## Background
A university robotics laboratory studies vehicles that work in both air and water. It needs a tethered multirotor drone that takes off, flies, dives, swims and flies out again in one run. Tests take place in a fresh-water tank, with the operator at a pilot's station beside it.

## Goals
- Cross the surface both ways unaided, keeping lift and control.
- Give thrust in air of at least 1.8 times its own weight, and hover for at least 7 minutes. There is no payload.
- Be neutral in fresh water within 3%.
- Let the operator see a leak from outside, and tell front from rear.
- Allow a battery change without tools.
- If power fails under water, be recoverable by the tether.

## Constraints
- Volume: 10 a year.
- Size: within 800 x 800 mm with the rotors turning, and 400 mm high when standing.
- Mass: 2.5 kg.
- Supply: 14.8 V packs, to suit the laboratory's chargers.
- Sealing: IP68, to 3 m of water.
- Landing: 42 N upward on each of two feet.
- Tether: the station's existing cable, 30 m long and 3.5 mm thick, with six cores and an RJ12 plug. It carries RS-485 data and no drive power.
- Safety: the station's stop button must cut the rotors within 0.1 s without relying on software. A cut tether must leave at least 10 s for a controlled landing.
- Maker: a prototype workshop with milling, turning, sheet-metal work, welding, composites, woodworking and 3D printing. Its suppliers cover casting, moulding, extrusion, heat treatment, plating, springs and circuit boards.

The designer's answer:

## One rotor for two fluids

A propeller's thrust and torque both grow with density times speed squared. The same torque therefore gives the same thrust in water, at 1/√833, or 1/29, of the speed. A 254 mm propeller that gives 9 N at 7,500 rpm in air gives it at about 260 rpm in water. One direct drive serves both, without a gearbox or a second set of propellers.

The load cases are:
- full thrust of two rotors on one arm: 18 N
- landing: 42 N a foot
- 3 m of water: 29 kPa

## Getting through the surface

A rotor at the surface loses its grip, so the lift must not all sit in one plane.

| Option | Result |
|---|---|
| Four single rotors | Compact, but all four reach the surface together |
| Eight rotors in one plane | With the tips touching, the ring needs a square of 867 mm: over 800 mm, and still one plane |
| Separate air and water propellers | One set is always dead mass |
| Four coaxial pairs | Chosen: the planes are 124 mm apart, so one works while the other crosses |

The pairs stand 310 mm from the centre. Neighbouring propeller circles are 438 - 254 = 184 mm apart, and the swept square is 692 mm. The two upper front propellers are green, to show the heading.

## Arms that also float

Each arm is a 16 x 14 mm carbon tube. From the outer clamp's face to the rotor axis is 271 mm, so full thrust gives 18 x 271 / 166 mm³ = 29 MPa. An aluminium tube of this size would weigh 39 g against 22 g. Plugged at both ends, the four tubes displace 0.25 l.

Carbon corrodes aluminium in water. The tube therefore has an outer ply of glass, its dowels are glass fibre, and the clamps and pod blocks are anodised all over. A dowel at each end sets the pod upright and at its radius; the clamps carry the load.

Two laminate plates, 19 mm apart, hold the clamps. The legs are screwed through both plates, with a block between them. At 42 N, a leg's inner screw pulls about 42 x 86 / 19 = 190 N.

## Eight flooded motors

A sealed motor would need a rotating seal on each of eight shafts. I let the water in instead: the windings are potted, the magnets coated and the bearings stainless.

All eight drives are alike. At 750 rpm/V a motor gives 0.0127 N m/A.

| State | Current | Torque |
|---|---|---|
| Hover | 6 A | 0.076 N m |
| Rated | | 0.11 N m |
| Full thrust, air or water | 12 A | 0.15 N m |

Two 684 bearings, 19.5 mm between centres, carry the 4 mm shaft. The bell cap takes thrust one way and the propeller adapter the other. Each pod's bracket is a channel that holds one motor on each flange, bells toward the arm.

## Two clear cases

One case under the arms could hold everything, but its 1.4 l of buoyancy would centre about 75 mm below them. I put power below (0.94 l) and logic above (0.46 l). That raises the cases' centre of buoyancy to 31 mm below the arms, and keeps the gyroscopes away from the motor currents.

Clear polycarbonate shows a leak. At 3 m, the power lid's panel, 3 mm thick in a flute, sees about 0.75 x 0.029 x 76² / 3² = 14 MPa, taken as a strip that rests freely on its edges.

Each lid has four spring latches of 60 N, worked by thumb. On the power lid they give 240 N, against 0.33 N/mm x 487 mm = 161 N of gasket and 23 N of warm air. A membrane vent keeps that air pressure low.

## Heat and current

The pack is 4.5 Ah. At 25 A in hover, 80% of it lasts 8.6 minutes. Eight speed controllers lose 0.8 W each in hover. They press through gap pads on an aluminium plate on the tub's floor: 6.4 W / 0.26 W/K = 25 K of rise.

## Leads, hose and tether

Twenty-four phase wires leave the power case through two elbows, twelve in each, spaced by a comb and potted over 18 mm. They follow the arms under tape. A twelve-core cable joins the cases, dry inside a 10 x 7 mm hose. The tether is potted into its own post.

Two tether cores form the stop loop. Comparators read it and open a switch in each motor's feed, without a processor. A pressed button and a broken loop read differently, so a broken loop keeps the drives on for 15 s while the autopilot lands.

## Ten a year, so no moulds

| Pieces | Material | Process, and what it asks |
|---|---|---|
| Tubs, lids | Clear polycarbonate | Milled; rounded inside corners |
| Hub plates | Phenolic laminate | Routed; one outline for both |
| Clamps, pod blocks | Aluminium 6061-T6 | Milled, anodised all over |
| Motor brackets | Aluminium 6061-T6 channel | Sawn, drilled |
| Motor bases, bell caps, adapters, spinners | Aluminium 6061-T6 | Turned, then cross-drilled or milled |
| Shafts | Stainless 420 | Turned, hardened, ground |
| Legs | PA12 | Printed on their side; threaded inserts |
| Leg blocks | Acetal | Milled |
| Case standoffs | Aluminium 6061-T6 | Turned from hexagon bar |
| Gap pads, battery pad, autopilot foam | Silicone, EPDM, foam | Laser-cut |
| Lead elbows | Resin | Printed; the curved bore can't be drilled |
| Posts, tube plugs | ABS | Turned |
| Float collars, float pad | Closed-cell foam | Turned; routed |
| Heat plate, battery tray | Aluminium 5052-H32 | Laser-cut; the tray is bent |
| Latches | Spring steel 301, 0.4 mm | Laser-cut, formed over mandrels |
| Boards | FR4 | Etched, assembled |
| Battery stand | Birch plywood top, pine legs | Routed and sawn, glued and screwed, varnished |

Tubes, motor kits, bearings, propellers, battery, connectors, hose, vent, depth sensor and fasteners are bought.

## Building and servicing

The hub and arms come first, then the legs and pods. Elbows are potted on the bench with their cups upright. The controllers go onto the heat plate, and the plate into the tub. The distribution board, tray and motor plugs follow. The link cable is drawn through both lids and the hose before it gets its plugs. Propellers go on last.

The lower post ends 14 mm above the floor, and the lid must drop 21 mm to clear the battery's leads, so the craft must be held up for a battery change. Hands can't safely do that among eight propellers, so each craft comes with a stand. Its top is 12 mm plywood, 320 x 410 mm, on four legs of 40 x 40 mm, with an opening of 230 x 318 mm for lid, pack and hands. The feet stand in pockets 14 mm wide and 6 mm deep, 136 mm from the centre at the sides and 180 mm at front and rear. The pockets' floors are 150 mm above the bench, which leaves 150 + 14 - 21 = 143 mm under the lowered post. With the 3 kg on two feet, a long rail sees 15 x 330 / 4 / 744 mm³ = 1.7 MPa.

The stop button must stay pressed until the lid is shut and all hands are clear of the propellers. The operator opens four latches, lays the lid aside on the cable's slack loop, pulls the plug and opens two hook-and-loop straps.

## Against the brief

| Target | Verdict |
|---|---|
| 10 a year | Met: no piece needs its own mould |
| 800 x 800 x 400 mm | Met: 692 x 692 mm, and about 355 mm to the top of the tether's bend |
| 2.5 kg | Missed: rotors 416, pods 560, arms 185, hub and legs 305, cases 670, battery 450, boards 270 and wiring about 150 g give 3.0 kg |
| Thrust 1.8 times weight | To be tested: 8 x 9 N less 15% coaxial loss is 61 N, about 2.1 times |
| Hover 7 minutes | To be tested: 8.6 estimated |
| Surface crossing | To be tested |
| Neutral within 3% | To be tested: 3.01 kg against an estimated 2.97 l, then trimmed in the tank |
| IP68 to 3 m | To be tested |
| Landing, 42 N a foot | To be tested |
| 14.8 V; station's tether | Met: four-cell pack; six cores, RJ12, RS-485 |
| Stop in 0.1 s; 10 s after a cut | To be tested: designed for 20 ms and 15 s |
| Leak visible; heading | Met |
| Battery without tools | To be tested: latches, plug and straps open by hand, and the stand leaves 143 mm under the lowered post |
| Recovery by tether | To be tested: slightly heavy, it sinks without power and must be hauled in |

Mass and buoyancy pull against each other. At 2.5 kg the craft would have to lose half a litre, which means smaller cases or less foam together with lighter contents. I know no cheap way there, so I ask the laboratory: is 3.0 kg acceptable, or should the craft be redrawn for 2.5 kg, perhaps with a shorter hover?

These weak spots stay open:
- Full thrust in air is for bursts only: 17.6 W / 0.26 W/K would settle at 68 K. That is too hot beside a lithium pack, so the autopilot must ease each burst back to hover thrust after 10 s, and allow one burst in two minutes. That limit isn't in the model yet and must be added before release. With it, the heat averages 6.4 + 11.2 x 10 / 120 = 7.3 W, or 28 K, and a burst adds about 3 K even if the 39 g heat plate takes it all. The longest safe burst has to be tested, and the limit cuts long climbs short.
- The open bearings need rinsing and will wear. Their life in tank water has to be measured, to set when they are replaced.
- Phenolic laminate takes up some water, so the hub must dry between runs. How far swelling and drying loosen the clamp screws must be worked out.
- Below 40 rpm the controllers can't sense the rotor and turn it blindly. If slow swimming in the tank shows lost steps, the motors need position sensors.

## Half a kilogram over

The laboratory's answer on mass holds up the release, and so does the missing burst limit. The model that follows is the 3.0 kg craft: a lighter one, with smaller cases or less foam, still has to be worked out and isn't in it. The stand belongs to the bench and isn't drawn either.

design.py (build123d, millimetres) builds the pieces and their assembly, and ends with product, the parts list, where each made piece names the folder of its shop programs. Its other words: bodies: what moves as one, the first standing still; joins: how the copies of a body hold; joints: a tree, each at 0 in the pose drawn; cables: drawn only; order: each copy with the way it comes from, and how far; show: about six seconds of the product at work; yearly: how many are made in a year; spec: the ratings, loads, sizes and flows of such a product; drives: what moves each axis; balances: it walks, flies, swims or balances. Part 1 of 3:

FILE: design.py
"""Tethered air and water multirotor: four arms, eight coaxial rotors, a power case below and a logic case above."""
import math
from functools import cache

from build123d import *


# Layout. +y is forward; heights are counted from the plane of the arms
ARM_HEIGHT = 180
ROTOR_RADIUS = 310
ARM_ANGLES = (45, 135, 225, 315)
ARM_NAMES = ("front right", "front left", "rear left", "rear right")
LEVELS = (1, -1)
BLADE_ANGLES = (47, 121, 110, 157, 164, 88, 12, 24)
SENSES = (1, -1, -1, 1, 1, -1, -1, 1)  # 1 is anticlockwise from above

# Screws
M3, M3_CLEAR, M3_CORE, M3_WASHER = 3, 3.4, 2.5, (7, 3.2, 0.5)
M25, M25_CLEAR, CLINCH_D = 2.5, 2.7, 4.2
BUTTON_HEADS = {M25: (4.7, 1.4), M3: (5.7, 1.65)}  # ISO 7380
DRILL_POINT, LEAD_IN, EDGE_BREAK = 118, 0.3, 0.4

# Arms and hub
TUBE_D, TUBE_BORE, TUBE_START, TUBE_LENGTH = 16, 14, 15, 310
PLUG_NOSE_D, PLUG_NOSE, PLUG_FLANGE_D, PLUG_FLANGE, PLUG_SPIGOT_D, PLUG_SPIGOT = 9.8, 5, 15.8, 1, 13.8, 16
PLUG_R, PLUG_LEAD = 2, 0.8
CLAMP_RADII, CLAMP_SCREW = (19, 36), 11.5
CLAMP_W, CLAMP_T, CLAMP_H, CLAMP_GAP = 30, 6, 9.5, 0.2
PLATE_T, PLATE_X, PLATE_Y, PLATE_TONGUE, PLATE_DIAGONAL, PLATE_R = 2.5, 50, 94, 14, 43, 4
PLATE_HOLE, PLATE_SEAT_D, PLATE_SEAT_DEPTH = 16, 6, 1.2
DOWEL_D, DOWEL_L, DOWEL_PLAY, DOWEL_CORE, DOWEL_SLIP, DOWEL_CLEAR = 2.5, 24, 0.025, 2.3, 2.52, 2.6
DOWEL_IN = 9  # from each end of a tube: in the hub, between the clamps
HUB_FACE = CLAMP_H + PLATE_T
COLLAR_START, COLLAR_LENGTH, COLLAR_D, COLLAR_END_D, COLLAR_BORE, COLLAR_R = 45, 55, 50, 47, 16.1, 4
BAND_D, BAND_W = 21, 9
TIE_AT, TIE_SEAT_D, TIE_W, TIE_T, TIE_GROOVE = 26, 45, 3.6, 1.2, 4
PAD_X, PAD_Y, PAD_ARM, PAD_NOTCH, PAD_R = 45, 80, 22, 22.5, 3.5
PAD_HEAD_HOLE, PAD_HEAD_DEPTH, PAD_POST_HOLE = 7, 4, 12
WRAP_RADII, WRAP_W, WRAP_T = (173, 250), 20, 2.5
WRAP_TIE_W, WRAP_TIE_T, WRAP_TIE_HEAD, WRAP_TIE_AT = 2.5, 1, (4.5, 4, 4), 5

# Legs: x outward from the root, z up, with 0 at the lower plate
LEG_ROOTS = ((26, 0), (70, 90), (26, 180), (70, 270))
LEG_H, LEG_PAD, LEG_ROOT_DEPTH, LEG_ROOT_T, LEG_FOOT_T = ARM_HEIGHT - HUB_FACE, 24, 23, 13, 8
LEG_FOOT_X, LEG_FOOT_R = 110, 4.5
LEG_BACK = ((LEG_PAD, -9), (38, -17), (63, -33), (83, -54), (95, -76), (107, -113))
LEG_BELLY = ((97, -118), (85, -85), (72, -67), (56, -52), (32, -36), (16, -28), (0, -LEG_ROOT_DEPTH))
LEG_SLOTS, LEG_SLOT = (((33, -25), -29), ((57, -39), -38)), (15, 6)
LEG_SCREWS, LEG_BLOCK_W, INSERT_D, INSERT_L, INSERT_HOLE = (5, 19), 10, 4, 10, 13
TAPES, TAPE_SIZE = (((89, -72), -59), ((106, -134), -81)), (22, 20, 26)

# Pods
BRACKET_H, BRACKET_W, BRACKET_DEPTH, BRACKET_T, WEB_GAP = 102, 28, 32, 3, 16
BRACKET_PLUG_HOLE, BRACKET_SHAFT_HOLE = 10, 8.3
WEB_SCREW_Y, WEB_SCREW_Z = 9, 8
BLOCK_L, BLOCK_H, BLOCK_SLIT, PINCH_X, PINCH_Y = 24, 24, 1, (-4, 3), 11
BLOCK_THREAD, BLOCK_PILOT = 7, 9
BLOCK_DOWEL_X = TUBE_START + TUBE_LENGTH - DOWEL_IN - ROTOR_RADIUS
MOTOR_SEAT = BRACKET_H / 2 - BRACKET_T

# Motor: z = 0 on the mounting face, the propeller toward +z
MOTOR_D, MOTOR_CHAMFER, BASE_T, MOTOR_CROSS = 28, 1, 6, (16, 19)
BEARING_BORE, BEARING_D, BEARING_W, BEARING_SEAT, BEARING_SHOULDER = 4, 9, 4, 9.02, 7.8  # 684 bearing, bonded in a slip seat so that it keeps its radial play
STEM_D, STEM_COLLAR_D, STEM_END, LEAD_SLOT_W, LEAD_SLOT_DEPTH, LEAD_SLOT_END, LEAD_SLOT_R = 11, 12.6, -23.5, 7, 3, -7, 2.2
STATOR_D, STATOR_L, STATOR_TOP, STATOR_PLAY = 22, 12, -11, 0.04
TEETH, TOOTH_W, YOKE_D, SHOE_T, SHOE_GAP = 12, 1.6, 13.6, 0.8, 1.3
COIL_W, COIL_IN, COIL_OUT, COIL_HEAD = 3.6, 7.2, 9.9, 2.2
CAN_TOP, CAN_END, CAN_BORE = -6.8, -27.5, 26
MAGNETS, MAGNET_BORE, MAGNET_L, MAGNET_GAP = 14, 22.6, 13, 1.2
CAP_RIM, CAP_SPIGOT, CAP_SPIGOT_D, CAP_BOSS_D, CAP_BOSS, NOSE_D = 2.5, 1.5, 25.95, 11, 5, 5.6
CAP_VENTS, CAP_VENT_D, CAP_VENT_RADIUS = 6, 5, 9
CAP_END = CAN_END - CAP_RIM - CAP_BOSS
SET_SCREW_Z = CAP_END + CAP_BOSS / 2
SHAFT_D, SHAFT_CORE, SHAFT_TIP, SHAFT_FLAT, SHAFT_FLAT_W = 4, 3.8, 14, 0.5, 4
ADAPTER_FOOT, ADAPTER_D, ADAPTER_TIP, PROP_FOOT = 5, 11, 25, 10
ADAPTER_BORE, ADAPTER_PILOT, ADAPTER_SCREW_Z = 14.3, 15, 7.5
STUD_D, STUD_PITCH, STUD_CORE, STUD_LEAD, STUD_THREAD_START = 6, 1, 5, 0.7, 16.5  # M6 propeller seat
SET_SCREW_L, SET_SCREWS_Z = 4, (SET_SCREW_Z, ADAPTER_SCREW_Z)
PROP_D, PROP_PITCH, PROP_HUB_D, PROP_HUB_H, PROP_BORE = 254, 114, 13, 8, 6.1
BLADE = ((4, 7, 6), (14, 11, 4.5), (28, 18, 3.2), (45, 25, 2.6), (65, 29, 2.2), (85, 28, 1.9), (103, 23, 1.6), (117, 16, 1.2), (124, 9, 0.9), (PROP_D / 2, 3, 0.6))  # radius, chord, thickness
BLADE_ROOT_ANGLE = 27
SPINNER_D, SPINNER_L, SPINNER_BARREL, SPINNER_TIP_D = 11, 17.5, 7, 3
SPINNER_THREAD, SPINNER_PILOT, TOMMY_D, TOMMY_Z, TOMMY_SPOT_D, TOMMY_SEAT = 8.5, 10.5, 2, 14, 3, 2.9

# Cases: z = 0 at the seam, the lid toward +z
CASE_W, CASE_R, CASE_EDGE, WALL, FLOOR = 82, 13, 4, 3, 3.5
POWER_L, POWER_DEPTH, POWER_SEAM = 170, 42, -84
LOGIC_L, LOGIC_DEPTH, LOGIC_SEAM = 112, 24, 59
LID_H, FLANGE, FLANGE_T, BEAD_W, BEAD_H = 24, 5, 5, 1, 1.5
FLUTE_W, FLUTE_DEPTH, POWER_FLUTES, LOGIC_FLUTES, PANEL = 3, 0.5, (-65, -40), (26, 43), (44, 46, 4)
GASKET_D, GASKET_OUT, GROOVE_W, GROOVE_DEPTH, TONGUE_W, TONGUE_H = 2.5, 1, 3.2, 3.5, 2.6, 1.5
LATCH_W, LATCH_T, LATCH_R, LATCH_BACK, LATCH_LIP = 22, 0.4, 1.6, 6, 3
LATCH_CURL, LATCH_SLOPE, LATCH_FREE = 270, 60, 13  # degrees; both corners of its back are bent further than they sit
LATCH_PIN_D, LATCH_PIN_L, LATCH_PIN_X, LATCH_PIN_Z, PIN_HEAD, PIN_GRIP, PIN_GROOVE_W = 3, 36, 1, -9, (5, 1), 33.5, 0.65
E_CLIP, E_CLIP_GAP = (2.3, 6, 0.6), 1.94  # DIN 6799 2.3
CATCH_W, CATCH_OUT, CATCH_SEAT_X, CATCH_SEAT_DEPTH = 18, 5, -0.2, 0.4
POWER_LATCHES, LOGIC_LATCHES = (-48, 48), (-26, 26)  # along each side
LATCH_X, NOSE_R = CASE_W / 2 + FLANGE, LATCH_R + LATCH_T
NOSE_Z = FLANGE_T + BEAD_H - CATCH_SEAT_DEPTH + NOSE_R
LATCH_HOOK = (LATCH_BACK - LATCH_R - CATCH_SEAT_X - (LATCH_R + NOSE_R) * math.sin(math.radians(LATCH_SLOPE))) / math.cos(math.radians(LATCH_SLOPE))
LATCH_UPRIGHT = NOSE_Z + LATCH_HOOK * math.sin(math.radians(LATCH_SLOPE)) - (LATCH_R + NOSE_R) * math.cos(math.radians(LATCH_SLOPE)) - (LATCH_PIN_Z - LATCH_PIN_D / 2 + LATCH_R)
LUG_GAP, LUG_W, LUG_OUT, LUG_DROP, LUG_END, LUG_ROOT_R, LUG_HOLE = 23, 5, 4.5, 0.5, -12.5, 4.5, 3.1
STANDOFF_AF, STANDOFF_THREAD, STANDOFF_PILOT, SLEEVE_D, SLEEVE_HOLE, SEAL_RECESS_D, SEAL_DEPTH = 10, 9.5, 11.5, 5, 5.3, 8.8, 1.15
SPIGOT_D, SPIGOT_L = 5.95, 1  # of a standoff, in its seat in the hub plate
BULKHEAD_D, BULKHEAD_PITCH, BULKHEAD_L, BULKHEAD_HOLE, BULKHEAD_BORE = 8, 1, 7.5, 8.2, 4  # M8 x 1
BULKHEAD_HEAD, BULKHEAD_SEAL_D, BULKHEAD_NUT_AF = (13, 6), 11.8, 11
VENT_AT, SENSOR_X, SENSOR_Z = (-24, -73), 16, -12.5  # in the power tub's floor and the logic tub's front wall
POWER_TOP, LOGIC_BOTTOM = POWER_SEAM + POWER_DEPTH, LOGIC_SEAM - LOGIC_DEPTH
PAD_H = LOGIC_BOTTOM - HUB_FACE

# Posts, hose and lead elbows
PORT_D, PORT_PITCH, PORT_HOLE, PORT_SEAL_D, PORT_L, PORT_RELIEF_D, PORT_RELIEF = 16, 1.5, 16.2, 19.4, 7.5, 13.6, 2.5  # M16 x 1.5
LOCK_NUT_AF, LOCK_NUT_T, POST_BORE, POST_MOUTH, BORE_LEAN = 19, 3, 9.2, 1, 3
TETHER_POST_AT, TETHER_POST = (21, -37), (25, 20, 17, 79)  # foot, waist and top diameters, height
UPPER_POST_AT, UPPER_POST, UPPER_SOCKET = (15, -2), (26, 22, 21, 73), 63
LOWER_POST_AT, LOWER_POST, LOWER_SOCKET = (0, -4), (34, 29, 27, 58), 47
POST_FOOT_H, POST_FLARE, POST_EDGE = 2, 10, 4
TETHER_D, TETHER_HOLE, TETHER_NECK, TETHER_CUP_D, POTTING_L = 3.5, 3.6, 6, 8, 18
HOSE_D, HOSE_BORE = 10, 7
NIPPLE_D, NIPPLE_PITCH, NIPPLE_L, NIPPLE_FACE_D, NIPPLE_SUNK = 10, 1, 8, 14, 3.2  # M10 x 1
TAP_PAST = 3  # the port is tapped through into the bore, past the post's axis
NIPPLE_AF, NIPPLE_HEX, NIPPLE_BORE, BARB_D, BARB_L, BARBS = 12, 5, 5.5, 8, 4, 3
NIPPLE_RING = (13.4, 10.2, 1)  # DIN 7603
HOSE_SWELL_D, HOSE_TAPER, EAR_CLIP_W, EAR_CLIP_T = 10.8, 3, 5, 0.5
HOSE_BEND = ((90, -28, 106), (114, -38, 52), (123, -39, 4), (119, -34, -42), (103, -27, -82), (76, -16, -124))
ELBOW_X, ELBOW_Z, ELBOW_D, ELBOW_TOP_D, ELBOW_BEND, ELBOW_OUT, ELBOW_RISE = 18, -57, 22, 18, 14, 17, 41
ELBOW_BORE, ELBOW_SPIGOT_D, ELBOW_HOLE, ELBOW_CUP_D = 12.6, 15.6, 16, 14
COMB, COMB_PITCH, COMB_HOLE, COMB_T = (4, 3), 2.8, 2.2, 2
WIRE_D, WIRE_PITCH, LINK_D, SENSOR_CABLE_D, BATTERY_LEAD_D = 2, 2.3, 4, 2.5, 4.4
BULLET_D, BULLET_PITCH, BULLET_L, BULLET_AT, BULLET_ANGLE = 3.6, 3.4, 14, (274, 22), 62

# Electrics
BOARD_T, BOARD_HOLE, BOARD_R, PIN_TAIL = 1.6, 3.2, 2, 0.8
HEAT_W, HEAT_T, HEAT_FRONT, HEAT_REAR, HEAT_R, HEAT_NOTCH, HEAT_WINDOW = 75, 1.5, 69, -79, 8, (14, -66), (6, 18)
ESC_W, ESC_L, ESC_X, ESC_ROWS, ESC_STANDOFF_L = 35, 29, 19, (-52, -15.5, 15.5, 52), 4
ESC_HOLES, GAP_PAD, GAP_PAD_X = ((-13.5, -11), (12.5, 11)), (9, 26, 3), 5.5
HEADER_AT, HEADER_WAYS, HEADER_PITCH, HEADER_H, HEADER_PIN, HEADER_HOLE = (-13.5, 2.5), 7, 2.54, 2.5, 0.64, 1  # two rows
PHASE_X, MR30_PITCH, MR30_PIN_D, MR30_HOLE, MR30_BODY = 13.8, 3.5, 1.5, 1.8, (12, 5.4, 8)  # Amass MR30
XT90_AT, XT90_PITCH, XT90_PIN_D, XT90_HOLE, XT90_BODY, SHROUD_T = (-9, -73), 11, 4.5, 4.7, (21, 10, 13), 0.8
PDB_W, PDB_FRONT, PDB_REAR, PDB_TONGUE, PDB_STANDOFF_L = 50, 65, -68, (41, 14), 12
EAR_X, EAR_Y, EAR_W, TONGUE_SCREWS = 31, 33.6, 7.5, 33
PDB_LINK_AT, PILOT_LINK_AT, PILOT_TETHER_AT, PILOT_SENSOR_AT = (13, -64), (-4, 28), (10, -28), (SENSOR_X, 24)
LINK_WAYS, TETHER_WAYS, SENSOR_WAYS, GH_PITCH, GH_W, GH_H, GH_GRIP = 12, 6, 4, 1.25, 4.2, 4.2, 0.04  # JST GH
SPACER_D, SPACER_H = 6, 3
TRAY_T, TRAY_FRONT, TRAY_BEND_R, TRAY_LIP, TRAY_LIP_L, TRAY_SLOT, TRAY_SLOTS, TRAY_SLOT_PITCH = 1.5, 61, 1.5, 12, 28, (24, 20), 3, 28
BATTERY, BATTERY_Y, BATTERY_PLAY, BATTERY_PAD = (46, 138, 29), 10, 1.5, (46, 106, 1)
STRAP_Y, STRAP_W, STRAP_T = (-17, 48), 20, 1
PILOT_W, PILOT_L, PILOT_FOAM, PILOT_SEAT = 50, 76, (44, 70, 6), 0.5
HEAT_TOP = POWER_TOP - FLOOR
ESC_BOTTOM, PDB_TOP = HEAT_TOP - ESC_STANDOFF_L - BOARD_T, HEAT_TOP - PDB_STANDOFF_L
HEADER_SOCKET_H = ESC_BOTTOM - HEADER_H - PDB_TOP
PDB_BOTTOM = PDB_TOP - BOARD_T
TRAY_TOP = PDB_BOTTOM - SPACER_H
BATTERY_TOP = TRAY_TOP - TRAY_T - BATTERY_PAD[2]
PILOT_Z = LOGIC_BOTTOM + FLOOR - PILOT_SEAT + PILOT_FOAM[2]
TETHER_END = (-225, 440)

UP, DOWN = (Align.CENTER, Align.CENTER, Align.MIN), (Align.CENTER, Align.CENTER, Align.MAX)
CUT = Mode.SUBTRACT
SIGNS = ((1, 1), (-1, 1), (-1, -1), (1, -1))


def polar(radius, angle, across=0):
    c, s = math.cos(math.radians(angle)), math.sin(math.radians(angle))
    return radius * c - across * s, radius * s + across * c


def four_quarters(corners):
    """An outline that is symmetric about both axes, from its first quarter."""
    half = [*corners, *[(-x, y) for x, y in reversed(corners)]]
    return half + [(-x, -y) for x, y in half]


def half_section(corners):
    """The section (radius, z) of a round piece."""
    with BuildSketch(Plane.XZ, mode=Mode.PRIVATE) as section:
        Polygon(*corners, align=None)
    return section.sketch


def blind_hole(d, depth, core, pilot):
    """A hole from z = 0 downward: d to its depth, then the drill's core and point."""
    point = core / 2 / math.tan(math.radians(DRILL_POINT / 2))
    step = [(d / 2, -depth), (core / 2, -depth)] if d > core else []
    with BuildPart(mode=Mode.PRIVATE) as hole:
        revolve(half_section([(0, 0), (d / 2, 0), *step, (core / 2, -pilot), (0, -pilot - point)]), Axis.Z)
    return hole.part


CLAMP_HOLES = [polar(r, a, s * CLAMP_SCREW) for r in CLAMP_RADII for a in ARM_ANGLES for s in LEVELS]
NUT_HOLES = CLAMP_HOLES[:8]
POWER_FEET = [(x, y) for x, y in CLAMP_HOLES[8:] if abs(y) > abs(x)]
LOGIC_FEET = [(x, y) for x, y in CLAMP_HOLES[8:] if abs(x) > abs(y)]
LEG_HOLES = [polar(root + x, a) for root, a in LEG_ROOTS for x in LEG_SCREWS]
PAD_HOLES = NUT_HOLES + POWER_FEET + [(x, y) for x, y in LEG_HOLES if abs(x) < PAD_X - 1 and abs(y) < PAD_Y]
PAD_POCKETS = [(x, y) for x, y in LEG_HOLES if abs(x) > PAD_X - 1]
MOTOR_HOLES = [polar(MOTOR_CROSS[k % 2] / 2, 45 + 90 * k) for k in range(4)]
WEB_HOLES = [(a * WEB_SCREW_Y, b * WEB_SCREW_Z) for a, b in SIGNS]
DOWEL_HOLES = [polar(TUBE_START + DOWEL_IN, a) for a in ARM_ANGLES]
EAR_HOLES = [(a * EAR_X, b * EAR_Y) for a, b in SIGNS]
TONGUE_HOLES = [(XT90_AT[0] + s * TONGUE_SCREWS / 2, XT90_AT[1]) for s in LEVELS]
HEADER_PINS = [(HEADER_AT[0] + s * HEADER_PITCH / 2, HEADER_AT[1] + (k - (HEADER_WAYS - 1) / 2) * HEADER_PITCH) for s in LEVELS for k in range(HEADER_WAYS)]
PHASE_PINS = [(PHASE_X, k * MR30_PITCH) for k in (-1, 0, 1)]
XT90_PINS = [(XT90_AT[0] + s * XT90_PITCH / 2, XT90_AT[1]) for s in LEVELS]  # plus, minus
ESC_SPOTS = [(side, y) for side in (-1, 1) for y in ESC_ROWS]  # in the order of the rotors; the left row is the right one turned round


def on_controllers(*points):
    """Where points of a speed controller lie about the hub, for all eight."""
    return [(side * (ESC_X + x), side * (row + y)) for side, row in ESC_SPOTS for x, y in points]


# Hub, arms and legs

def make_hub_plate():
    """The seats face outward: four centre the standoffs, and the other four take the heads of the screws from that side."""
    diagonal = PLATE_DIAGONAL * math.sqrt(2)
    with BuildPart() as plate:
        with BuildSketch() as outline:
            Polygon(*four_quarters([(PLATE_X, diagonal - PLATE_X), (PLATE_TONGUE, diagonal - PLATE_TONGUE), (PLATE_TONGUE, PLATE_Y)]), align=None)
            fillet(outline.vertices(), PLATE_R)
            Circle(PLATE_HOLE / 2, mode=CUT)
        extrude(amount=PLATE_T)
        with Locations(*NUT_HOLES, *LEG_HOLES):
            Hole(M3_CLEAR / 2)
        with Locations((0, 0, PLATE_T)), Locations(*POWER_FEET, *LOGIC_FEET):
            CounterBoreHole(M3_CLEAR / 2, PLATE_SEAT_D / 2, PLATE_SEAT_DEPTH)
        with Locations(*DOWEL_HOLES):
            Hole(DOWEL_D / 2)
    return plate.part


def make_tube_clamp():
    """Half a clamp, the tube along z. The gap between two halves lets the screws squeeze the tube."""
    with BuildPart() as clamp:
        with BuildSketch() as outline:
            with Locations((0, CLAMP_GAP)):
                Rectangle(CLAMP_W, CLAMP_H - CLAMP_GAP, align=(Align.CENTER, Align.MIN))
            Circle(TUBE_D / 2, mode=CUT)
            chamfer(outline.vertices().group_by(Axis.Y)[0], EDGE_BREAK)
        extrude(amount=CLAMP_T / 2, both=True)
        with Locations(Plane.XZ), Locations((CLAMP_SCREW, 0), (-CLAMP_SCREW, 0)):
            Hole(M3_CLEAR / 2)
    return clamp.part


def make_arm_tube():
    """Two dowels in one plane set the pod upright and at its radius; the clamps carry the load.
    No metal touches the carbon: the outer ply and the dowels are glass, and the seats of clamps and pod block are anodised."""
    with BuildPart() as tube:
        with BuildSketch():
            Circle(TUBE_D / 2)
            Circle(TUBE_BORE / 2, mode=CUT)
        extrude(amount=TUBE_LENGTH)
        with Locations(Plane.YZ), Locations((0, DOWEL_IN), (0, TUBE_LENGTH - DOWEL_IN)):
            Hole(DOWEL_SLIP / 2)
    return tube.part


def make_tube_plug():
    """Its bond beyond the dowel keeps the tube dry; its nose centres the motor bracket."""
    with BuildPart() as plug:
        Cylinder(PLUG_NOSE_D / 2, PLUG_FLANGE + PLUG_NOSE, align=UP)
        fillet(plug.edges().sort_by(Axis.Z)[-1], PLUG_R)
        Cylinder(PLUG_FLANGE_D / 2, PLUG_FLANGE, align=UP)
        Cylinder(PLUG_SPIGOT_D / 2, PLUG_SPIGOT, align=DOWN)
        chamfer(plug.edges().sort_by(Axis.Z)[0], PLUG_LEAD)
        with Locations(Plane.YZ), Locations((0, -DOWEL_IN)):
            Hole(DOWEL_CLEAR / 2)
    return plug.part


def make_float_collar():
    bore, groove = COLLAR_BORE / 2, (TIE_AT - TIE_GROOVE / 2, TIE_AT + TIE_GROOVE / 2)
    with BuildPart() as collar:
        with BuildSketch(Plane.XZ) as section:
            Polygon((bore, 0), (COLLAR_D / 2, 0), (COLLAR_D / 2, groove[0]), (TIE_SEAT_D / 2, groove[0]), (TIE_SEAT_D / 2, groove[1]),
                    (COLLAR_END_D / 2, groove[1]), (COLLAR_END_D / 2, COLLAR_LENGTH), (bore, COLLAR_LENGTH), align=None)
            fillet([v for v in section.vertices() if v.X > TUBE_D and not groove[0] - 1 < v.Y < groove[1] + 1], COLLAR_R)
        revolve(axis=Axis.Z)
    return collar.part


def make_collar_band():
    """Tape round the tube, against the float's outer end."""
    with BuildPart() as band:
        Cylinder(BAND_D / 2, BAND_W, align=UP)
        fillet(band.edges().filter_by(GeomType.CIRCLE), 1)
        Hole(TUBE_D / 2 + 0.02)
    return band.part


def make_cable_tie():
    with BuildPart() as tie:
        with BuildSketch():
            Circle(TIE_SEAT_D / 2 + TIE_T)
            with Locations((TIE_SEAT_D / 2 + 2.5, 0)):
                RectangleRounded(5, 6, 1)
            Circle(TIE_SEAT_D / 2, mode=CUT)
        extrude(amount=TIE_W / 2, both=True)
    return tie.part


def make_float_pad():
    notch = COLLAR_START - 0.5
    corner = polar(notch, 45, PAD_NOTCH)
    with BuildPart() as pad:
        with BuildSketch() as outline:
            Polygon(*four_quarters([(PAD_X, notch * math.sqrt(2) - PAD_X), corner, (PAD_ARM, corner[1] + PAD_ARM - corner[0]), (PAD_ARM, PAD_Y)]), align=None)
            fillet(outline.vertices(), PAD_R)
        extrude(amount=PAD_H)
        with Locations(*PAD_HOLES):
            Hole(PAD_HEAD_HOLE / 2)
        with Locations(*PAD_POCKETS):
            Cylinder(PAD_HEAD_HOLE / 2, PAD_HEAD_DEPTH, align=UP, mode=CUT)
        with Locations(*LOGIC_FEET):
            Hole(PAD_POST_HOLE / 2)
    return pad.part


def bundle_outline(grow):
    """Round the tube (along z) and the six wires that lie on its +y side."""
    with BuildSketch(mode=Mode.PRIVATE) as loop:
        reach, small = TUBE_D / 2 + WIRE_PITCH, 1.9 * WIRE_PITCH
        lean = math.degrees(math.asin((TUBE_D / 2 - small) / reach))
        (x0, y0), (x1, y1) = polar(TUBE_D / 2 + grow, lean), polar(small + grow, lean)
        Circle(TUBE_D / 2 + grow)
        Polygon((x0, y0), (x1, reach + y1), (-x1, reach + y1), (-x0, y0), align=None)
        with Locations((0, reach)):
            Circle(small + grow)
    return loop.sketch


def make_cable_wrap():
    with BuildPart() as wrap:
        extrude(bundle_outline(WRAP_T), WRAP_W / 2, both=True)
        fillet(wrap.edges().group_by(Axis.Z)[0] + wrap.edges().group_by(Axis.Z)[-1], 1.8)
        extrude(bundle_outline(0.02), WRAP_W / 2, both=True, mode=CUT)
    return wrap.part


def make_wrap_tie():
    """Keeps the tape's end from lifting in the water."""
    with BuildPart() as tie:
        extrude(bundle_outline(WRAP_T + WRAP_TIE_T), WRAP_TIE_W / 2, both=True)
        with Locations((0, -TUBE_D / 2 - WRAP_T)):
            Box(*WRAP_TIE_HEAD, align=(Align.CENTER, Align.MAX, Align.CENTER))
        extrude(bundle_outline(WRAP_T), WRAP_W / 2, both=True, mode=CUT)
    return tie.part


@cache
def make_leg():
    ankle = LEG_FOOT_R - LEG_H
    with BuildPart() as leg:
        with BuildSketch(Plane.XZ):
            with BuildLine():
                Polyline(LEG_BELLY[-1], (0, 0), (LEG_PAD, 0), LEG_BACK[0])
                Spline(*LEG_BACK, (LEG_FOOT_X + LEG_FOOT_R, ankle))
                ThreePointArc((LEG_FOOT_X + LEG_FOOT_R, ankle), (LEG_FOOT_X, -LEG_H), (LEG_FOOT_X - LEG_FOOT_R, ankle))
                Spline((LEG_FOOT_X - LEG_FOOT_R, ankle), *LEG_BELLY)
            make_face()
            for centre, angle in LEG_SLOTS:
                with Locations(centre):
                    RectangleRounded(*LEG_SLOT, 2, rotation=angle, mode=CUT)
        extrude(amount=LEG_ROOT_T, both=True)
        with BuildSketch(Plane.YZ):
            Polygon((-LEG_FOOT_T / 2, -LEG_H - 1), (LEG_FOOT_T / 2, -LEG_H - 1), (LEG_ROOT_T / 2, 1), (-LEG_ROOT_T / 2, 1), align=None)
        extrude(amount=LEG_H, both=True, mode=Mode.INTERSECT)
        fillet([e for e in leg.edges() if e.length > 100 or e.center().Z < ankle], 2)
        with Locations(*[(x, 0) for x in LEG_SCREWS]):
            Hole(INSERT_D / 2, INSERT_HOLE)
    return leg.part


def make_leg_block():
    """Stands between the plates over a leg, so that both take its moment as push and pull."""
    with BuildPart() as block:
        with BuildSketch(), Locations((LEG_PAD / 2, 0)):
            SlotOverall(LEG_PAD, LEG_BLOCK_W)
        extrude(amount=2 * CLAMP_H)
        with Locations(*[(x, 0) for x in LEG_SCREWS]):
            Hole(M3_CLEAR / 2)
    return block.part


def tape_place(k):
    """On the leg: x along it, z out through its back."""
    (x, z), angle = TAPES[k]
    return Pos(x, 0, z) * Rot(0, -angle, 0)


TAPE_TETHER_Z = (8.6, 6.6)


def make_tether_tape(k):
    with BuildPart() as tape:
        with Locations(tape_place(k)), Locations((0, 0, 1.5)):
            Box(*TAPE_SIZE)
        fillet(tape.edges(), 6)
        add(make_leg(), mode=CUT)
        with Locations(tape_place(k)), Locations((0, 0, TAPE_TETHER_Z[k] + 1)):
            Box(2 * TAPE_SIZE[0], TETHER_HOLE + 0.6, TETHER_HOLE + 2.2, mode=CUT)
    return tape.part


# Pods: the rotor axis is z, the arm comes in along +x

def make_motor_bracket():
    outer = WEB_GAP + BRACKET_T
    with BuildPart() as bracket:
        with BuildSketch(Plane.XZ):
            with Locations((outer, 0)):
                Rectangle(BRACKET_DEPTH, BRACKET_H, align=(Align.MAX, Align.CENTER))
            with Locations((WEB_GAP, 0)):
                Rectangle(BRACKET_DEPTH, 2 * MOTOR_SEAT, align=(Align.MAX, Align.CENTER), mode=CUT)
        extrude(amount=BRACKET_W / 2, both=True)
        with Locations(Plane.YZ.offset(outer)):
            Hole(BRACKET_PLUG_HOLE / 2, BRACKET_T)
            with Locations(*WEB_HOLES):
                Hole(M3_CLEAR / 2, BRACKET_T)
        for turn in (0, 180):
            with Locations(Rot(turn, 0, 0) * Pos(0, 0, BRACKET_H / 2)):
                Hole(BRACKET_SHAFT_HOLE / 2, BRACKET_T)
                with Locations(*MOTOR_HOLES):
                    Hole(M3_CLEAR / 2, BRACKET_T)
    return bracket.part


def make_pod_block():
    """A slit clamp on the tube's end. A dowel sets it level, and it is pinched before the bracket goes on."""
    with BuildPart() as block:
        with Locations((WEB_GAP, 0, 0)):
            Box(BLOCK_L, BRACKET_W, BLOCK_H, align=(Align.MAX, Align.CENTER, Align.CENTER))
        chamfer(block.edges().filter_by(Axis.X), EDGE_BREAK)
        with Locations(Plane((WEB_GAP - BLOCK_L, 0, 0), z_dir=(-1, 0, 0))):
            CounterSinkHole(TUBE_D / 2, TUBE_D / 2 + EDGE_BREAK, BLOCK_L, 90)
        Box(2 * BLOCK_L, BRACKET_W, BLOCK_SLIT, align=(Align.CENTER, Align.MIN, Align.CENTER), mode=CUT)
        with Locations(*[(x, PINCH_Y) for x in PINCH_X]):
            Cylinder(M3_CLEAR / 2, BLOCK_H, align=UP, mode=CUT)
            Cylinder(M3 / 2, BLOCK_H, align=DOWN, mode=CUT)
        with Locations((BLOCK_DOWEL_X, 0)):
            Hole(DOWEL_D / 2)
        hole = blind_hole(M3, BLOCK_THREAD, M3_CORE, BLOCK_PILOT)
        with Locations(Plane.YZ.offset(WEB_GAP)), Locations(*WEB_HOLES):
            add(hole, mode=CUT)
    return block.part


def make_motor_base():
    seat, shoulder, rim, stem = BEARING_SEAT / 2, BEARING_SHOULDER / 2, MOTOR_D / 2, STEM_D / 2
    with BuildPart() as base:
        revolve(half_section([(seat + LEAD_IN, 0), (rim - MOTOR_CHAMFER, 0), (rim, -MOTOR_CHAMFER), (rim, -BASE_T), (STEM_COLLAR_D / 2, -BASE_T), (STEM_COLLAR_D / 2, STATOR_TOP),
                              (stem, STATOR_TOP), (stem, STEM_END + LEAD_IN), (stem - LEAD_IN, STEM_END), (seat + LEAD_IN, STEM_END), (seat, STEM_END + LEAD_IN),
                              (seat, STEM_END + BEARING_W), (shoulder, STEM_END + BEARING_W), (shoulder, -BEARING_W), (seat, -BEARING_W), (seat, -LEAD_IN)]), Axis.Z)
        with Locations(*MOTOR_HOLES):
            Hole(M3 / 2, BASE_T)
        with BuildSketch(Plane.XY.offset(-BASE_T)):
            with Locations((LEAD_SLOT_END - MOTOR_D / 2, 0)):
                RectangleRounded(MOTOR_D, LEAD_SLOT_W, LEAD_SLOT_R)
        extrude(amount=LEAD_SLOT_DEPTH, mode=CUT)
    return base.part


def make_stator():
    with BuildPart() as stator:
        with BuildSketch(Plane.XY.offset(STATOR_TOP)):
            Circle(STATOR_D / 2)
            Circle(STATOR_D / 2 - SHOE_T, mode=CUT)
            with PolarLocations(STATOR_D / 2, TEETH, 180 / TEETH):
                Rectangle(4, SHOE_GAP, mode=CUT)
            with PolarLocations(0, TEETH):
                Rectangle(STATOR_D / 2 - SHOE_T / 2, TOOTH_W, align=(Align.MIN, Align.CENTER))
            Circle(YOKE_D / 2)
            Circle((STEM_D + STATOR_PLAY) / 2, mode=CUT)
        extrude(amount=-STATOR_L)
    return stator.part


def make_winding():
    """Twelve coils, the ring of their links, and the potted joint from which the three leads leave."""
    with BuildPart(mode=Mode.PRIVATE) as coil:
        with BuildSketch(Plane.YZ.offset(COIL_IN)), Locations((0, STATOR_TOP - STATOR_L / 2)):
            SlotOverall(STATOR_L + 2 * COIL_HEAD, COIL_W, rotation=90)
            Rectangle(TOOTH_W, STATOR_L, mode=CUT)
        extrude(amount=COIL_OUT - COIL_IN)
    with BuildPart() as winding:
        with BuildSketch(Plane.XY.offset(STATOR_TOP + COIL_HEAD - 0.6)):
            Circle(COIL_OUT - 0.5)
            Circle(COIL_IN + 0.6, mode=CUT)
        extrude(amount=1.2)
        with PolarLocations(0, TEETH):
            add(coil.part)
        with BuildSketch(Plane.XZ):
            top, floor = LEAD_SLOT_DEPTH - BASE_T - 0.1, -BASE_T - 0.1
            Polygon((-MOTOR_D / 2, top), (-MOTOR_D / 2, floor), (-10.5, floor), (-10.5, -8.6), (-8.4, -8.6), (-8.4, top), align=None)
        extrude(amount=LEAD_SLOT_W / 2 - 0.3, both=True)
    return winding.part


def make_magnet_ring():
    with BuildPart() as ring:
        with BuildSketch(Plane.XY.offset(STATOR_TOP - STATOR_L / 2)):
            Circle(CAN_BORE / 2)
            Circle(MAGNET_BORE / 2, mode=CUT)
            with PolarLocations(CAN_BORE / 2, MAGNETS):
                Rectangle(5, MAGNET_GAP, mode=CUT)
        extrude(amount=MAGNET_L / 2, both=True)
        with BuildSketch(Plane.XY.offset(CAN_END)):
            Circle(MOTOR_D / 2)
            Circle(CAN_BORE / 2, mode=CUT)
        extrude(amount=CAN_TOP - CAN_END)
    return ring.part


def make_bell_cap():
    bore, rim, boss, back, face = SHAFT_D / 2, MOTOR_D / 2, CAP_BOSS_D / 2, CAN_END - CAP_RIM, CAN_END + CAP_SPIGOT
    with BuildPart() as cap:
        revolve(half_section([(bore, CAP_END), (boss - LEAD_IN, CAP_END), (boss, CAP_END + LEAD_IN), (boss, back), (rim - MOTOR_CHAMFER, back), (rim, back + MOTOR_CHAMFER),
                              (rim, CAN_END), (CAP_SPIGOT_D / 2, CAN_END), (CAP_SPIGOT_D / 2, face - LEAD_IN), (CAP_SPIGOT_D / 2 - LEAD_IN, face), (boss, face),
                              (NOSE_D / 2, STEM_END - LEAD_IN), (NOSE_D / 2, STEM_END), (bore, STEM_END)]), Axis.Z)
        with PolarLocations(CAP_VENT_RADIUS, CAP_VENTS):
            Hole(CAP_VENT_D / 2)
        with Locations(Plane.YZ.offset(boss)), Locations((0, SET_SCREW_Z)):
            Cylinder(M3 / 2, boss, align=DOWN, mode=CUT)
    return cap.part


def make_shaft():
    """Plain where it bends most: bell cap and adapter hold it between the bearings' inner rings."""
    r = SHAFT_D / 2
    with BuildPart() as shaft:
        revolve(half_section([(0, CAP_END), (r - LEAD_IN, CAP_END), (r, CAP_END + LEAD_IN), (r, SHAFT_TIP - LEAD_IN), (r - LEAD_IN, SHAFT_TIP), (0, SHAFT_TIP)]), Axis.Z)
        with Locations(*[(r, 0, z) for z in SET_SCREWS_Z]):
            Box(2 * SHAFT_FLAT, SHAFT_D, SHAFT_FLAT_W, mode=CUT)
    return shaft.part


def make_propeller_adapter():
    """A set screw on the shaft's flat drives it; the spinner clamps the propeller against its shoulder. Its nose takes reverse thrust to the bearing."""
    r, stud = ADAPTER_D / 2, STUD_D / 2
    with BuildPart() as adapter:
        revolve(half_section([(0, 0), (NOSE_D / 2, 0), (NOSE_D / 2, ADAPTER_FOOT), (r - LEAD_IN, ADAPTER_FOOT), (r, ADAPTER_FOOT + LEAD_IN), (r, PROP_FOOT), (stud, PROP_FOOT),
                              (stud, ADAPTER_TIP - STUD_LEAD), (stud - STUD_LEAD, ADAPTER_TIP), (0, ADAPTER_TIP)]), Axis.Z)
        bore = blind_hole(SHAFT_D, ADAPTER_BORE, SHAFT_CORE, ADAPTER_PILOT)
        with Locations(Rot(180, 0, 0)):
            add(bore, mode=CUT)
        with Locations(Plane.YZ.offset(r)), Locations((0, ADAPTER_SCREW_Z)):
            Cylinder(M3 / 2, r, align=DOWN, mode=CUT)
    return adapter.part


def make_spinner():
    """A tommy bar tightens it. The hole starts on a spot face, so that the drill doesn't walk on the nose."""
    with BuildPart() as spinner:
        with BuildSketch(Plane.XZ):
            with BuildLine():
                Polyline((SPINNER_TIP_D / 2, SPINNER_L), (0, SPINNER_L), (0, 0), (SPINNER_D / 2, 0), (SPINNER_D / 2, SPINNER_BARREL))
                TangentArc((SPINNER_D / 2, SPINNER_BARREL), (SPINNER_TIP_D / 2, SPINNER_L), tangent=(0, 1))
            make_face()
        revolve(axis=Axis.Z)
        thread = blind_hole(STUD_D, SPINNER_THREAD, STUD_CORE, SPINNER_PILOT)
        with Locations(Rot(180, 0, 0)):
            add(thread, mode=CUT)
        with Locations(Plane.XZ.offset(-TOMMY_SEAT)), Locations((0, TOMMY_Z)):
            Cylinder(TOMMY_SPOT_D / 2, SPINNER_D / 2, align=DOWN, mode=CUT)
            Hole(TOMMY_D / 2)
    return spinner.part


def make_propeller(sense):
    """Cambered, twisted blades along x, which lift toward +z when they turn in that sense."""
    def airfoil(radius, chord, thick):
        angle = min(math.degrees(math.atan(PROP_PITCH / (2 * math.pi * radius))), BLADE_ROOT_ANGLE)
        def point(u, side):
            half = thick * 1.3 * math.sqrt(u) * (1 - u) + 0.15 * u
            y, z = polar((0.42 - u) * chord, angle, 0.16 * chord * (u * (1 - u) - 0.2) + side * half)
            return radius, sense * y, z
        stations = (1, 0.75, 0.5, 0.28, 0.12, 0.03)
        skin = [*[point(u, 1) for u in stations], point(0, 0), *[point(u, -1) for u in reversed(stations)]]
        return Face(Wire([Edge.make_spline(skin, parameters=list(range(len(skin)))), Edge.make_line(skin[-1], skin[0])]))
    with BuildPart(mode=Mode.PRIVATE) as blade:
        loft([airfoil(*row) for row in BLADE])
    with BuildPart() as propeller:
        Cylinder(PROP_HUB_D / 2, PROP_HUB_H)
        with PolarLocations(0, 2):
            add(blade.part)
        Hole(PROP_BORE / 2)
    return propeller.part


def make_bullet_sleeves():
    """Three bullet connectors under adhesive heat-shrink, side by side along y."""
    with BuildPart() as sleeves:
        with BuildSketch(), GridLocations(0, BULLET_PITCH, 1, 3):
            Circle(BULLET_D / 2)
        extrude(amount=BULLET_L / 2, both=True)
        with GridLocations(0, BULLET_PITCH, 1, 3):
            Hole(WIRE_D / 2 + 0.05)
    return sleeves.part



def case_outline(length, out=0.0):
    """The outline of a case's wall, moved outward by out."""
    with BuildSketch(mode=Mode.PRIVATE) as outline:
        RectangleRounded(CASE_W + 2 * out, length + 2 * out, CASE_R + out)
    return outline.sketch


def case_band(length, middle, width):
    return case_outline(length, middle + width / 2) - case_outline(length, middle - width / 2)


def make_tub(length, depth, feet, latches):
    with BuildPart() as tub:
        extrude(case_outline(length), -depth)
        fillet(tub.edges().group_by(Axis.Z)[0], CASE_EDGE)
        with BuildSketch() as lugs:
            add(case_outline(length))
            with Locations(*[(0, y) for y in latches]), GridLocations(0, LUG_GAP + LUG_W, 1, 2):
                RectangleRounded(2 * (LATCH_X + LUG_OUT), LUG_W, 2)
            offset(amount=LUG_ROOT_R)
            offset(amount=-LUG_ROOT_R)
        extrude(amount=LUG_END)
        extrude(case_band(length, 2 * FLANGE, 2 * FLANGE), -FLANGE_T - LUG_DROP, mode=CUT)
        extrude(case_outline(length, FLANGE), -FLANGE_T)
        extrude(case_outline(length, -WALL), FLOOR - depth, mode=CUT)
        extrude(case_band(length, GASKET_OUT, GROOVE_W), -GROOVE_DEPTH, mode=CUT)
        with Locations(*[Pos(x, y, -depth) * Rot(180, 0, 0) for x, y in feet]):
            CounterBoreHole(SLEEVE_HOLE / 2, SEAL_RECESS_D / 2, SEAL_DEPTH, FLOOR)
        with Locations(Plane.XZ), Locations(*[(s * (LATCH_X + LATCH_PIN_X), LATCH_PIN_Z) for s in LEVELS]):
            Hole(LUG_HOLE / 2)
    return tub.part


def make_power_tub():
    """It hangs upside down. A membrane vent in its floor lets both cases breathe, so that warm air can't lift a lid."""
    with BuildPart() as tub:
        add(make_tub(POWER_L, POWER_DEPTH, POWER_FEET, POWER_LATCHES))
        with Locations(VENT_AT):
            Hole(BULKHEAD_HOLE / 2)
        with Locations(Plane.XZ), Locations((-ELBOW_X, POWER_SEAM - ELBOW_Z)):
            Hole(ELBOW_HOLE / 2)
    return tub.part


def make_logic_tub():
    with BuildPart() as tub:
        add(make_tub(LOGIC_L, LOGIC_DEPTH, LOGIC_FEET, LOGIC_LATCHES))
        with BuildSketch(Plane.XY.offset(FLOOR - LOGIC_DEPTH)):
            RectangleRounded(PILOT_FOAM[0] + 0.5, PILOT_FOAM[1] + 0.5, 5)
        extrude(amount=-PILOT_SEAT, mode=CUT)
        with Locations(Plane.XZ.offset(-LOGIC_L / 2)), Locations((SENSOR_X, SENSOR_Z)):
            Hole(BULKHEAD_HOLE / 2, WALL)
    return tub.part


def lid_flange(length, latches):
    """The flange's outline, with a catch under each latch."""
    tip, root = CATCH_W / 2, CATCH_W / 2 + CATCH_OUT
    with BuildSketch(mode=Mode.PRIVATE) as flange:
        add(case_outline(length, FLANGE))
        with Locations(*[(0, y) for y in latches]):
            Polygon(*four_quarters([(LATCH_X + CATCH_OUT, tip), (LATCH_X, root)]), align=None)
        fillet([v for v in flange.vertices() if abs(abs(v.X) - LATCH_X) < 0.01 and abs(v.Y) < length / 2 - CASE_R - 1], LUG_ROOT_R)
    return flange.sketch


def make_lid(length, ports, latches, flutes):
    """Its tongue squeezes the solid gasket by a fifth. Each latch climbs the round of its catch, draws the lid down and drops into a seat just past its pin.
    Two shallow flutes cross the face."""
    bead, crest = FLANGE_T + BEAD_H, (LATCH_X + CATCH_OUT - CASE_EDGE, FLANGE_T + BEAD_H - CASE_EDGE)
    with BuildPart() as lid:
        extrude(case_outline(length), LID_H)
        fillet(lid.edges().group_by(Axis.Z)[-1], CASE_EDGE)
        extrude(lid_flange(length, latches), bead)
        extrude(case_band(length, (FLANGE - BEAD_W) / 2, FLANGE - BEAD_W).moved(Pos(0, 0, FLANGE_T)), BEAD_H, mode=CUT)
        with BuildSketch(Plane.XZ):
            with Locations(crest):
                Rectangle(CASE_EDGE, CASE_EDGE, align=Align.MIN)
                Circle(CASE_EDGE, mode=CUT)
            with Locations((LATCH_X + CATCH_SEAT_X, NOSE_Z)):
                Circle(NOSE_R)
            mirror(about=Plane.YZ)
        extrude(amount=length / 2, both=True, mode=CUT)
        with BuildSketch(Plane.XY.offset(LID_H)), Locations(*[(0, y) for y in flutes]):
            Rectangle(CASE_W, FLUTE_W)
        extrude(amount=-FLUTE_DEPTH, mode=CUT)
        extrude(case_outline(length, -WALL), LID_H - FLOOR, mode=CUT)
        extrude(case_band(length, GASKET_OUT, TONGUE_W), -TONGUE_H)
        with Locations((0, 0, LID_H)), Locations(*ports):
            CounterBoreHole(PORT_HOLE / 2, PORT_SEAL_D / 2, SEAL_DEPTH, FLOOR)
    return lid.part

def panel_outline(out=0.0):
    """The line of the flute round the lower post, moved outward by out."""
    width, length, corner = PANEL
    with BuildSketch(mode=Mode.PRIVATE) as outline, Locations(LOWER_POST_AT):
        RectangleRounded(width + 2 * out, length + 2 * out, corner + out)
    return outline.sketch


def make_power_lid():
    """A third flute frames the post."""
    with BuildPart() as lid:
        add(make_lid(POWER_L, [LOWER_POST_AT], POWER_LATCHES, POWER_FLUTES))
        with BuildSketch(Plane.XY.offset(LID_H)):
            add(panel_outline(FLUTE_W / 2) - panel_outline(-FLUTE_W / 2))
        extrude(amount=-FLUTE_DEPTH, mode=CUT)
    return lid.part


def make_logic_lid():
    return make_lid(LOGIC_L, [UPPER_POST_AT, TETHER_POST_AT], LOGIC_LATCHES, LOGIC_FLUTES)


def make_gasket(length):
    with BuildPart() as gasket:
        with BuildSketch(Plane.XZ), Locations((CASE_W / 2 + GASKET_OUT, 0)):
            Circle(GASKET_D / 2)
        sweep(path=case_outline(length, GASKET_OUT).wire())
    return gasket.part


def make_latch():
    """A C-spring that hangs on a pin along y, drawn shut: it is then opened by 2.3 mm and presses the lid down with 60 N. x = 0 is the flanges' edge and z = 0 the seam."""
    r, heel, back = LATCH_R + LATCH_T / 2, LATCH_PIN_Z - (LATCH_PIN_D + LATCH_T) / 2, LATCH_BACK + LATCH_T / 2
    with BuildPart() as latch:
        with BuildSketch(Plane.XZ):
            with BuildLine():
                CenterArc((LATCH_PIN_X, heel + r), r, -90, -LATCH_CURL)
                Line((LATCH_PIN_X, heel), (back - r, heel))
                corner = CenterArc((back - r, heel + r), r, -90, 90)
                upright = PolarLine(corner @ 1, LATCH_UPRIGHT, 90)
                crown = JernArc(upright @ 1, upright % 1, r, 90 + LATCH_SLOPE)
                hook = PolarLine(crown @ 1, LATCH_HOOK, 180 + LATCH_SLOPE)
                nose = JernArc(hook @ 1, hook % 1, r, -2 * LATCH_SLOPE)
                PolarLine(nose @ 1, LATCH_LIP, 180 - LATCH_SLOPE)
            trace(line_width=LATCH_T)
        extrude(amount=LATCH_W / 2, both=True)
    return latch.part


def make_standoff(length):
    """A spigot centres it in the hub plate. Both threads are blind. The case screw is tightened on the sleeve that passes the floor, so it doesn't squeeze the plastic."""
    with BuildPart() as standoff:
        with BuildSketch():
            RegularPolygon(STANDOFF_AF / 2, 6, major_radius=False)
        extrude(amount=length)
        Cylinder(SLEEVE_D / 2, length + FLOOR, align=UP)
        Cylinder(SPIGOT_D / 2, SPIGOT_L, align=DOWN)
        chamfer([standoff.edges().sort_by(Axis.Z)[k] for k in (0, -1)], LEAD_IN)
        hole = blind_hole(M3, STANDOFF_THREAD, M3_CORE, STANDOFF_PILOT)
        with Locations(Pos(0, 0, length + FLOOR), Pos(0, 0, -SPIGOT_L) * Rot(180, 0, 0)):
            add(hole, mode=CUT)
    return standoff.part


def make_power_standoff():
    return make_standoff(-POWER_TOP - HUB_FACE)


def make_logic_standoff():
    return make_standoff(PAD_H)


def make_post(sizes, bore_end, lean=0):
    """A hollow post that stands on z = 0, with a threaded spigot through the lid. Its bore may lean toward -x."""
    foot, waist, top, height = sizes
    with BuildPart() as post:
        with BuildSketch(Plane.XZ) as section:
            Polygon((0, -PORT_L), (PORT_D / 2 - 1, -PORT_L), (PORT_D / 2, 1 - PORT_L), (PORT_D / 2, -PORT_RELIEF), (PORT_RELIEF_D / 2, -PORT_RELIEF), (PORT_RELIEF_D / 2, 0),
                    (foot / 2, 0), (foot / 2, POST_FOOT_H), (waist / 2, POST_FLARE), (top / 2, height), (0, height), align=None)
            fillet(section.vertices().group_by(Axis.Y)[-1].sort_by(Axis.X)[-1], POST_EDGE)
        revolve(axis=Axis.Z)
        bore = blind_hole(POST_BORE, bore_end + PORT_L, POST_BORE, bore_end + PORT_L)
        with Locations(Pos(0, 0, -PORT_L) * Rot(0, 180 - lean, 0)):
            add(bore, mode=CUT)
        with Locations((0, 0, -PORT_L)):
            Cone(POST_BORE / 2 + POST_MOUTH, POST_BORE / 2 - POST_MOUTH, 2 * POST_MOUTH, align=UP, mode=CUT)
    return post.part


def nipple_seat(sizes):
    return sizes[1] / 2 - NIPPLE_SUNK


def make_hose_post(sizes, socket):
    """The port's face is sunk until it is flat all round the sealing washer. The bore leans away from it, and leaves 7 mm of thread and room for the cable's bend."""
    tapped = nipple_seat(sizes) + TAP_PAST
    port = blind_hole(NIPPLE_D, tapped, NIPPLE_D - NIPPLE_PITCH, tapped + NIPPLE_PITCH)
    with BuildPart() as post:
        add(make_post(sizes, socket + NIPPLE_D / 2, BORE_LEAN))
        with Locations(Plane.YZ.offset(nipple_seat(sizes))), Locations((0, socket)):
            Cylinder(NIPPLE_FACE_D / 2, 2 * NIPPLE_SUNK, align=UP, mode=CUT)
            add(port, mode=CUT)
    return post.part


def make_upper_hose_post():
    return make_hose_post(UPPER_POST, UPPER_SOCKET)


def make_lower_hose_post():
    return make_hose_post(LOWER_POST, LOWER_SOCKET)


def make_tether_post():
    """The resin is poured into an open cup; the tether fills the neck under it."""
    with BuildPart() as post:
        add(make_post(TETHER_POST, TETHER_POST[3] - POTTING_L - TETHER_NECK))
        with Locations((0, 0, TETHER_POST[3])):
            CounterBoreHole(TETHER_HOLE / 2, TETHER_CUP_D / 2, POTTING_L, POTTING_L + TETHER_NECK)
    return post.part


def make_hose_nipple():
    """z = 0 is the face that bears on its sealing ring."""
    with BuildPart() as nipple:
        Cylinder(NIPPLE_D / 2, NIPPLE_L, align=DOWN)
        with BuildSketch():
            RegularPolygon(NIPPLE_AF / 2, 6, major_radius=False)
        extrude(amount=NIPPLE_HEX)
        with Locations(*[(0, 0, NIPPLE_HEX + k * BARB_L) for k in range(BARBS)]):
            Cone(BARB_D / 2, HOSE_BORE / 2, BARB_L, align=UP)
        with Locations(Pos(0, 0, -NIPPLE_L) * Rot(180, 0, 0)):
            CounterSinkHole(NIPPLE_BORE / 2, NIPPLE_BORE / 2 + POST_MOUTH, counter_sink_angle=90)
    return nipple.part


def make_ear_clip():
    with BuildPart() as clip:
        with BuildSketch():
            Circle(HOSE_SWELL_D / 2 + EAR_CLIP_T)
            with Locations((HOSE_SWELL_D / 2 + 1.5, 0)):
                RectangleRounded(3, 4, 1)
            Circle(HOSE_SWELL_D / 2, mode=CUT)
        extrude(amount=EAR_CLIP_W / 2, both=True)
    return clip.part


HOSE_GRIP = BARBS * BARB_L
UPPER_MOUTH = Vector(*UPPER_POST_AT, LOGIC_SEAM + LID_H + UPPER_SOCKET) + (nipple_seat(UPPER_POST) + NIPPLE_RING[2] + NIPPLE_HEX, 0, 0)
LOWER_MOUTH = Vector(*LOWER_POST_AT, POWER_SEAM - LID_H - LOWER_SOCKET) + (nipple_seat(LOWER_POST) + NIPPLE_RING[2] + NIPPLE_HEX, 0, 0)


def hose_path():
    """Between the two ends that the barbs hold straight."""
    held = (HOSE_GRIP + HOSE_TAPER, 0, 0)
    with BuildLine(mode=Mode.PRIVATE) as path:
        Spline(UPPER_MOUTH + held, *HOSE_BEND, LOWER_MOUTH + held, tangents=((1, 0, 0), (-1, 0, 0)), tangent_scalars=(1, 1))
    return path.wire()


def make_hose():
    path, free = hose_path(), HOSE_GRIP + HOSE_TAPER
    with BuildPart(mode=Mode.PRIVATE) as swollen:
        revolve(half_section([(BARB_D / 2, 0), (HOSE_SWELL_D / 2, 0), (HOSE_SWELL_D / 2, HOSE_GRIP), (HOSE_D / 2, free), (HOSE_BORE / 2, free), (BARB_D / 2, HOSE_GRIP)]), Axis.Z)
    with BuildPart() as hose:
        with BuildSketch(Plane(path @ 0, z_dir=(1, 0, 0))):
            Circle(HOSE_D / 2)
            Circle(HOSE_BORE / 2, mode=CUT)
        sweep(path=path)
        with Locations(*[Plane(mouth, z_dir=(1, 0, 0)) for mouth in (UPPER_MOUTH, LOWER_MOUTH)]):
            add(swollen.part)
    return hose.part


def make_lead_elbow():
    """Leads twelve wires out of the wall at y = 0 and turns them upward. A comb holds them apart and is the floor of the cup into which the resin is poured."""
    straight = ELBOW_OUT - ELBOW_BEND
    with BuildPart() as elbow:
        with BuildSketch(Plane.XZ.offset(-straight)):
            Circle(ELBOW_D / 2)
            Circle(ELBOW_BORE / 2, mode=CUT)
        revolve(axis=Axis((0, straight, ELBOW_BEND), (1, 0, 0)), revolution_arc=90)
        with Locations(Plane.XZ):
            Cylinder(ELBOW_D / 2, straight, align=DOWN)
            Cylinder(ELBOW_SPIGOT_D / 2, WALL, align=UP)
            Cylinder(ELBOW_BORE / 2, 2 * straight, mode=CUT)
        with Locations((0, ELBOW_OUT, ELBOW_BEND)):
            Cone(ELBOW_D / 2, ELBOW_TOP_D / 2, ELBOW_RISE - ELBOW_BEND, align=UP)
            Cylinder(ELBOW_BORE / 2, ELBOW_RISE - POTTING_L - COMB_T - ELBOW_BEND, align=UP, mode=CUT)
        with Locations((0, ELBOW_OUT, ELBOW_RISE)):
            Cylinder(ELBOW_CUP_D / 2, POTTING_L, align=DOWN, mode=CUT)
            with GridLocations(COMB_PITCH, COMB_PITCH, *COMB):
                Hole(COMB_HOLE / 2, POTTING_L + COMB_T)
        fillet(elbow.edges().group_by(Axis.Z)[-1].sort_by(SortBy.LENGTH)[-1], 1.5)
    return elbow.part


def make_potting(d, wire, across, along):
    with BuildPart() as potting:
        Cylinder(d / 2, POTTING_L, align=DOWN)
        with GridLocations(COMB_PITCH, COMB_PITCH, across, along):
            Hole(wire / 2)
    return potting.part


def make_bulkhead_unit():
    """The vent or the depth sensor, its head on z = 0: the membrane or the sensor's gel lies between the two bores."""
    head_d, head_h = BULKHEAD_HEAD
    with BuildPart() as unit:
        Cylinder(head_d / 2, head_h, align=UP)
        chamfer(unit.edges().sort_by(Axis.Z)[-1], 1)
        Cylinder(BULKHEAD_SEAL_D / 2, SEAL_DEPTH, align=UP, mode=CUT)
        with Locations((0, 0, SEAL_DEPTH)):
            Cylinder(BULKHEAD_D / 2, BULKHEAD_L + SEAL_DEPTH, align=DOWN)
            Cylinder(BULKHEAD_BORE / 2, BULKHEAD_L + SEAL_DEPTH, align=DOWN, mode=CUT)
        with Locations((0, 0, head_h)):
            Hole(BULKHEAD_BORE / 2, head_h / 2)
    return unit.part


# Inside the cases

def make_heat_plate():
    """Lies on the power tub's floor and spreads the controllers' heat over it. It hangs on the case screws, and boards and battery hang on it."""
    x, (notch_x, notch_y) = HEAT_W / 2, HEAT_NOTCH
    with BuildPart() as plate:
        with BuildSketch() as outline:
            Polygon((x, HEAT_FRONT), (-x, HEAT_FRONT), (-x, HEAT_REAR), (notch_x, HEAT_REAR), (notch_x, notch_y), (x, notch_y), align=None)
            fillet(outline.vertices().group_by(Axis.X)[0], HEAT_R)
            fillet([v for v in outline.vertices() if v.X > 0], BOARD_R)
            with Locations(*on_controllers(HEADER_AT)):
                RectangleRounded(*HEAT_WINDOW, BOARD_R, mode=CUT)
        extrude(amount=HEAT_T)
        with Locations(*POWER_FEET):
            Hole(M3_CLEAR / 2)
        with Locations(*EAR_HOLES, *TONGUE_HOLES, *on_controllers(*ESC_HOLES)):
            Hole(CLINCH_D / 2)
    return plate.part


def make_distribution_board():
    """A spine that plugs onto the eight controllers and leaves their motor plugs free."""
    with BuildPart() as board:
        with BuildSketch() as outline:
            with Locations((0, (PDB_FRONT + PDB_REAR) / 2)):
                Rectangle(PDB_W, PDB_FRONT - PDB_REAR)
            with GridLocations(0, 2 * EAR_Y, 1, 2):
                Rectangle(2 * EAR_X + EAR_W, EAR_W)
            with Locations(XT90_AT):
                Rectangle(*PDB_TONGUE)
            fillet(outline.vertices(), BOARD_R)
        extrude(amount=BOARD_T)
        with Locations(*EAR_HOLES, *TONGUE_HOLES):
            Hole(BOARD_HOLE / 2)
        with Locations(*XT90_PINS):
            Hole(XT90_HOLE / 2)
        with Locations(*on_controllers(*HEADER_PINS)):
            Hole(HEADER_HOLE / 2)
    return board.part


def make_speed_controller():
    with BuildPart() as board:
        with BuildSketch():
            RectangleRounded(ESC_W, ESC_L, BOARD_R)
        extrude(amount=BOARD_T)
        with Locations(*ESC_HOLES):
            Hole(M25_CLEAR / 2)
        with Locations(*HEADER_PINS):
            Hole(HEADER_HOLE / 2)
        with Locations(*PHASE_PINS):
            Hole(MR30_HOLE / 2)
    return board.part


def make_autopilot():
    with BuildPart() as board:
        with BuildSketch():
            RectangleRounded(PILOT_W, PILOT_L, BOARD_R)
        extrude(amount=BOARD_T)
    return board.part
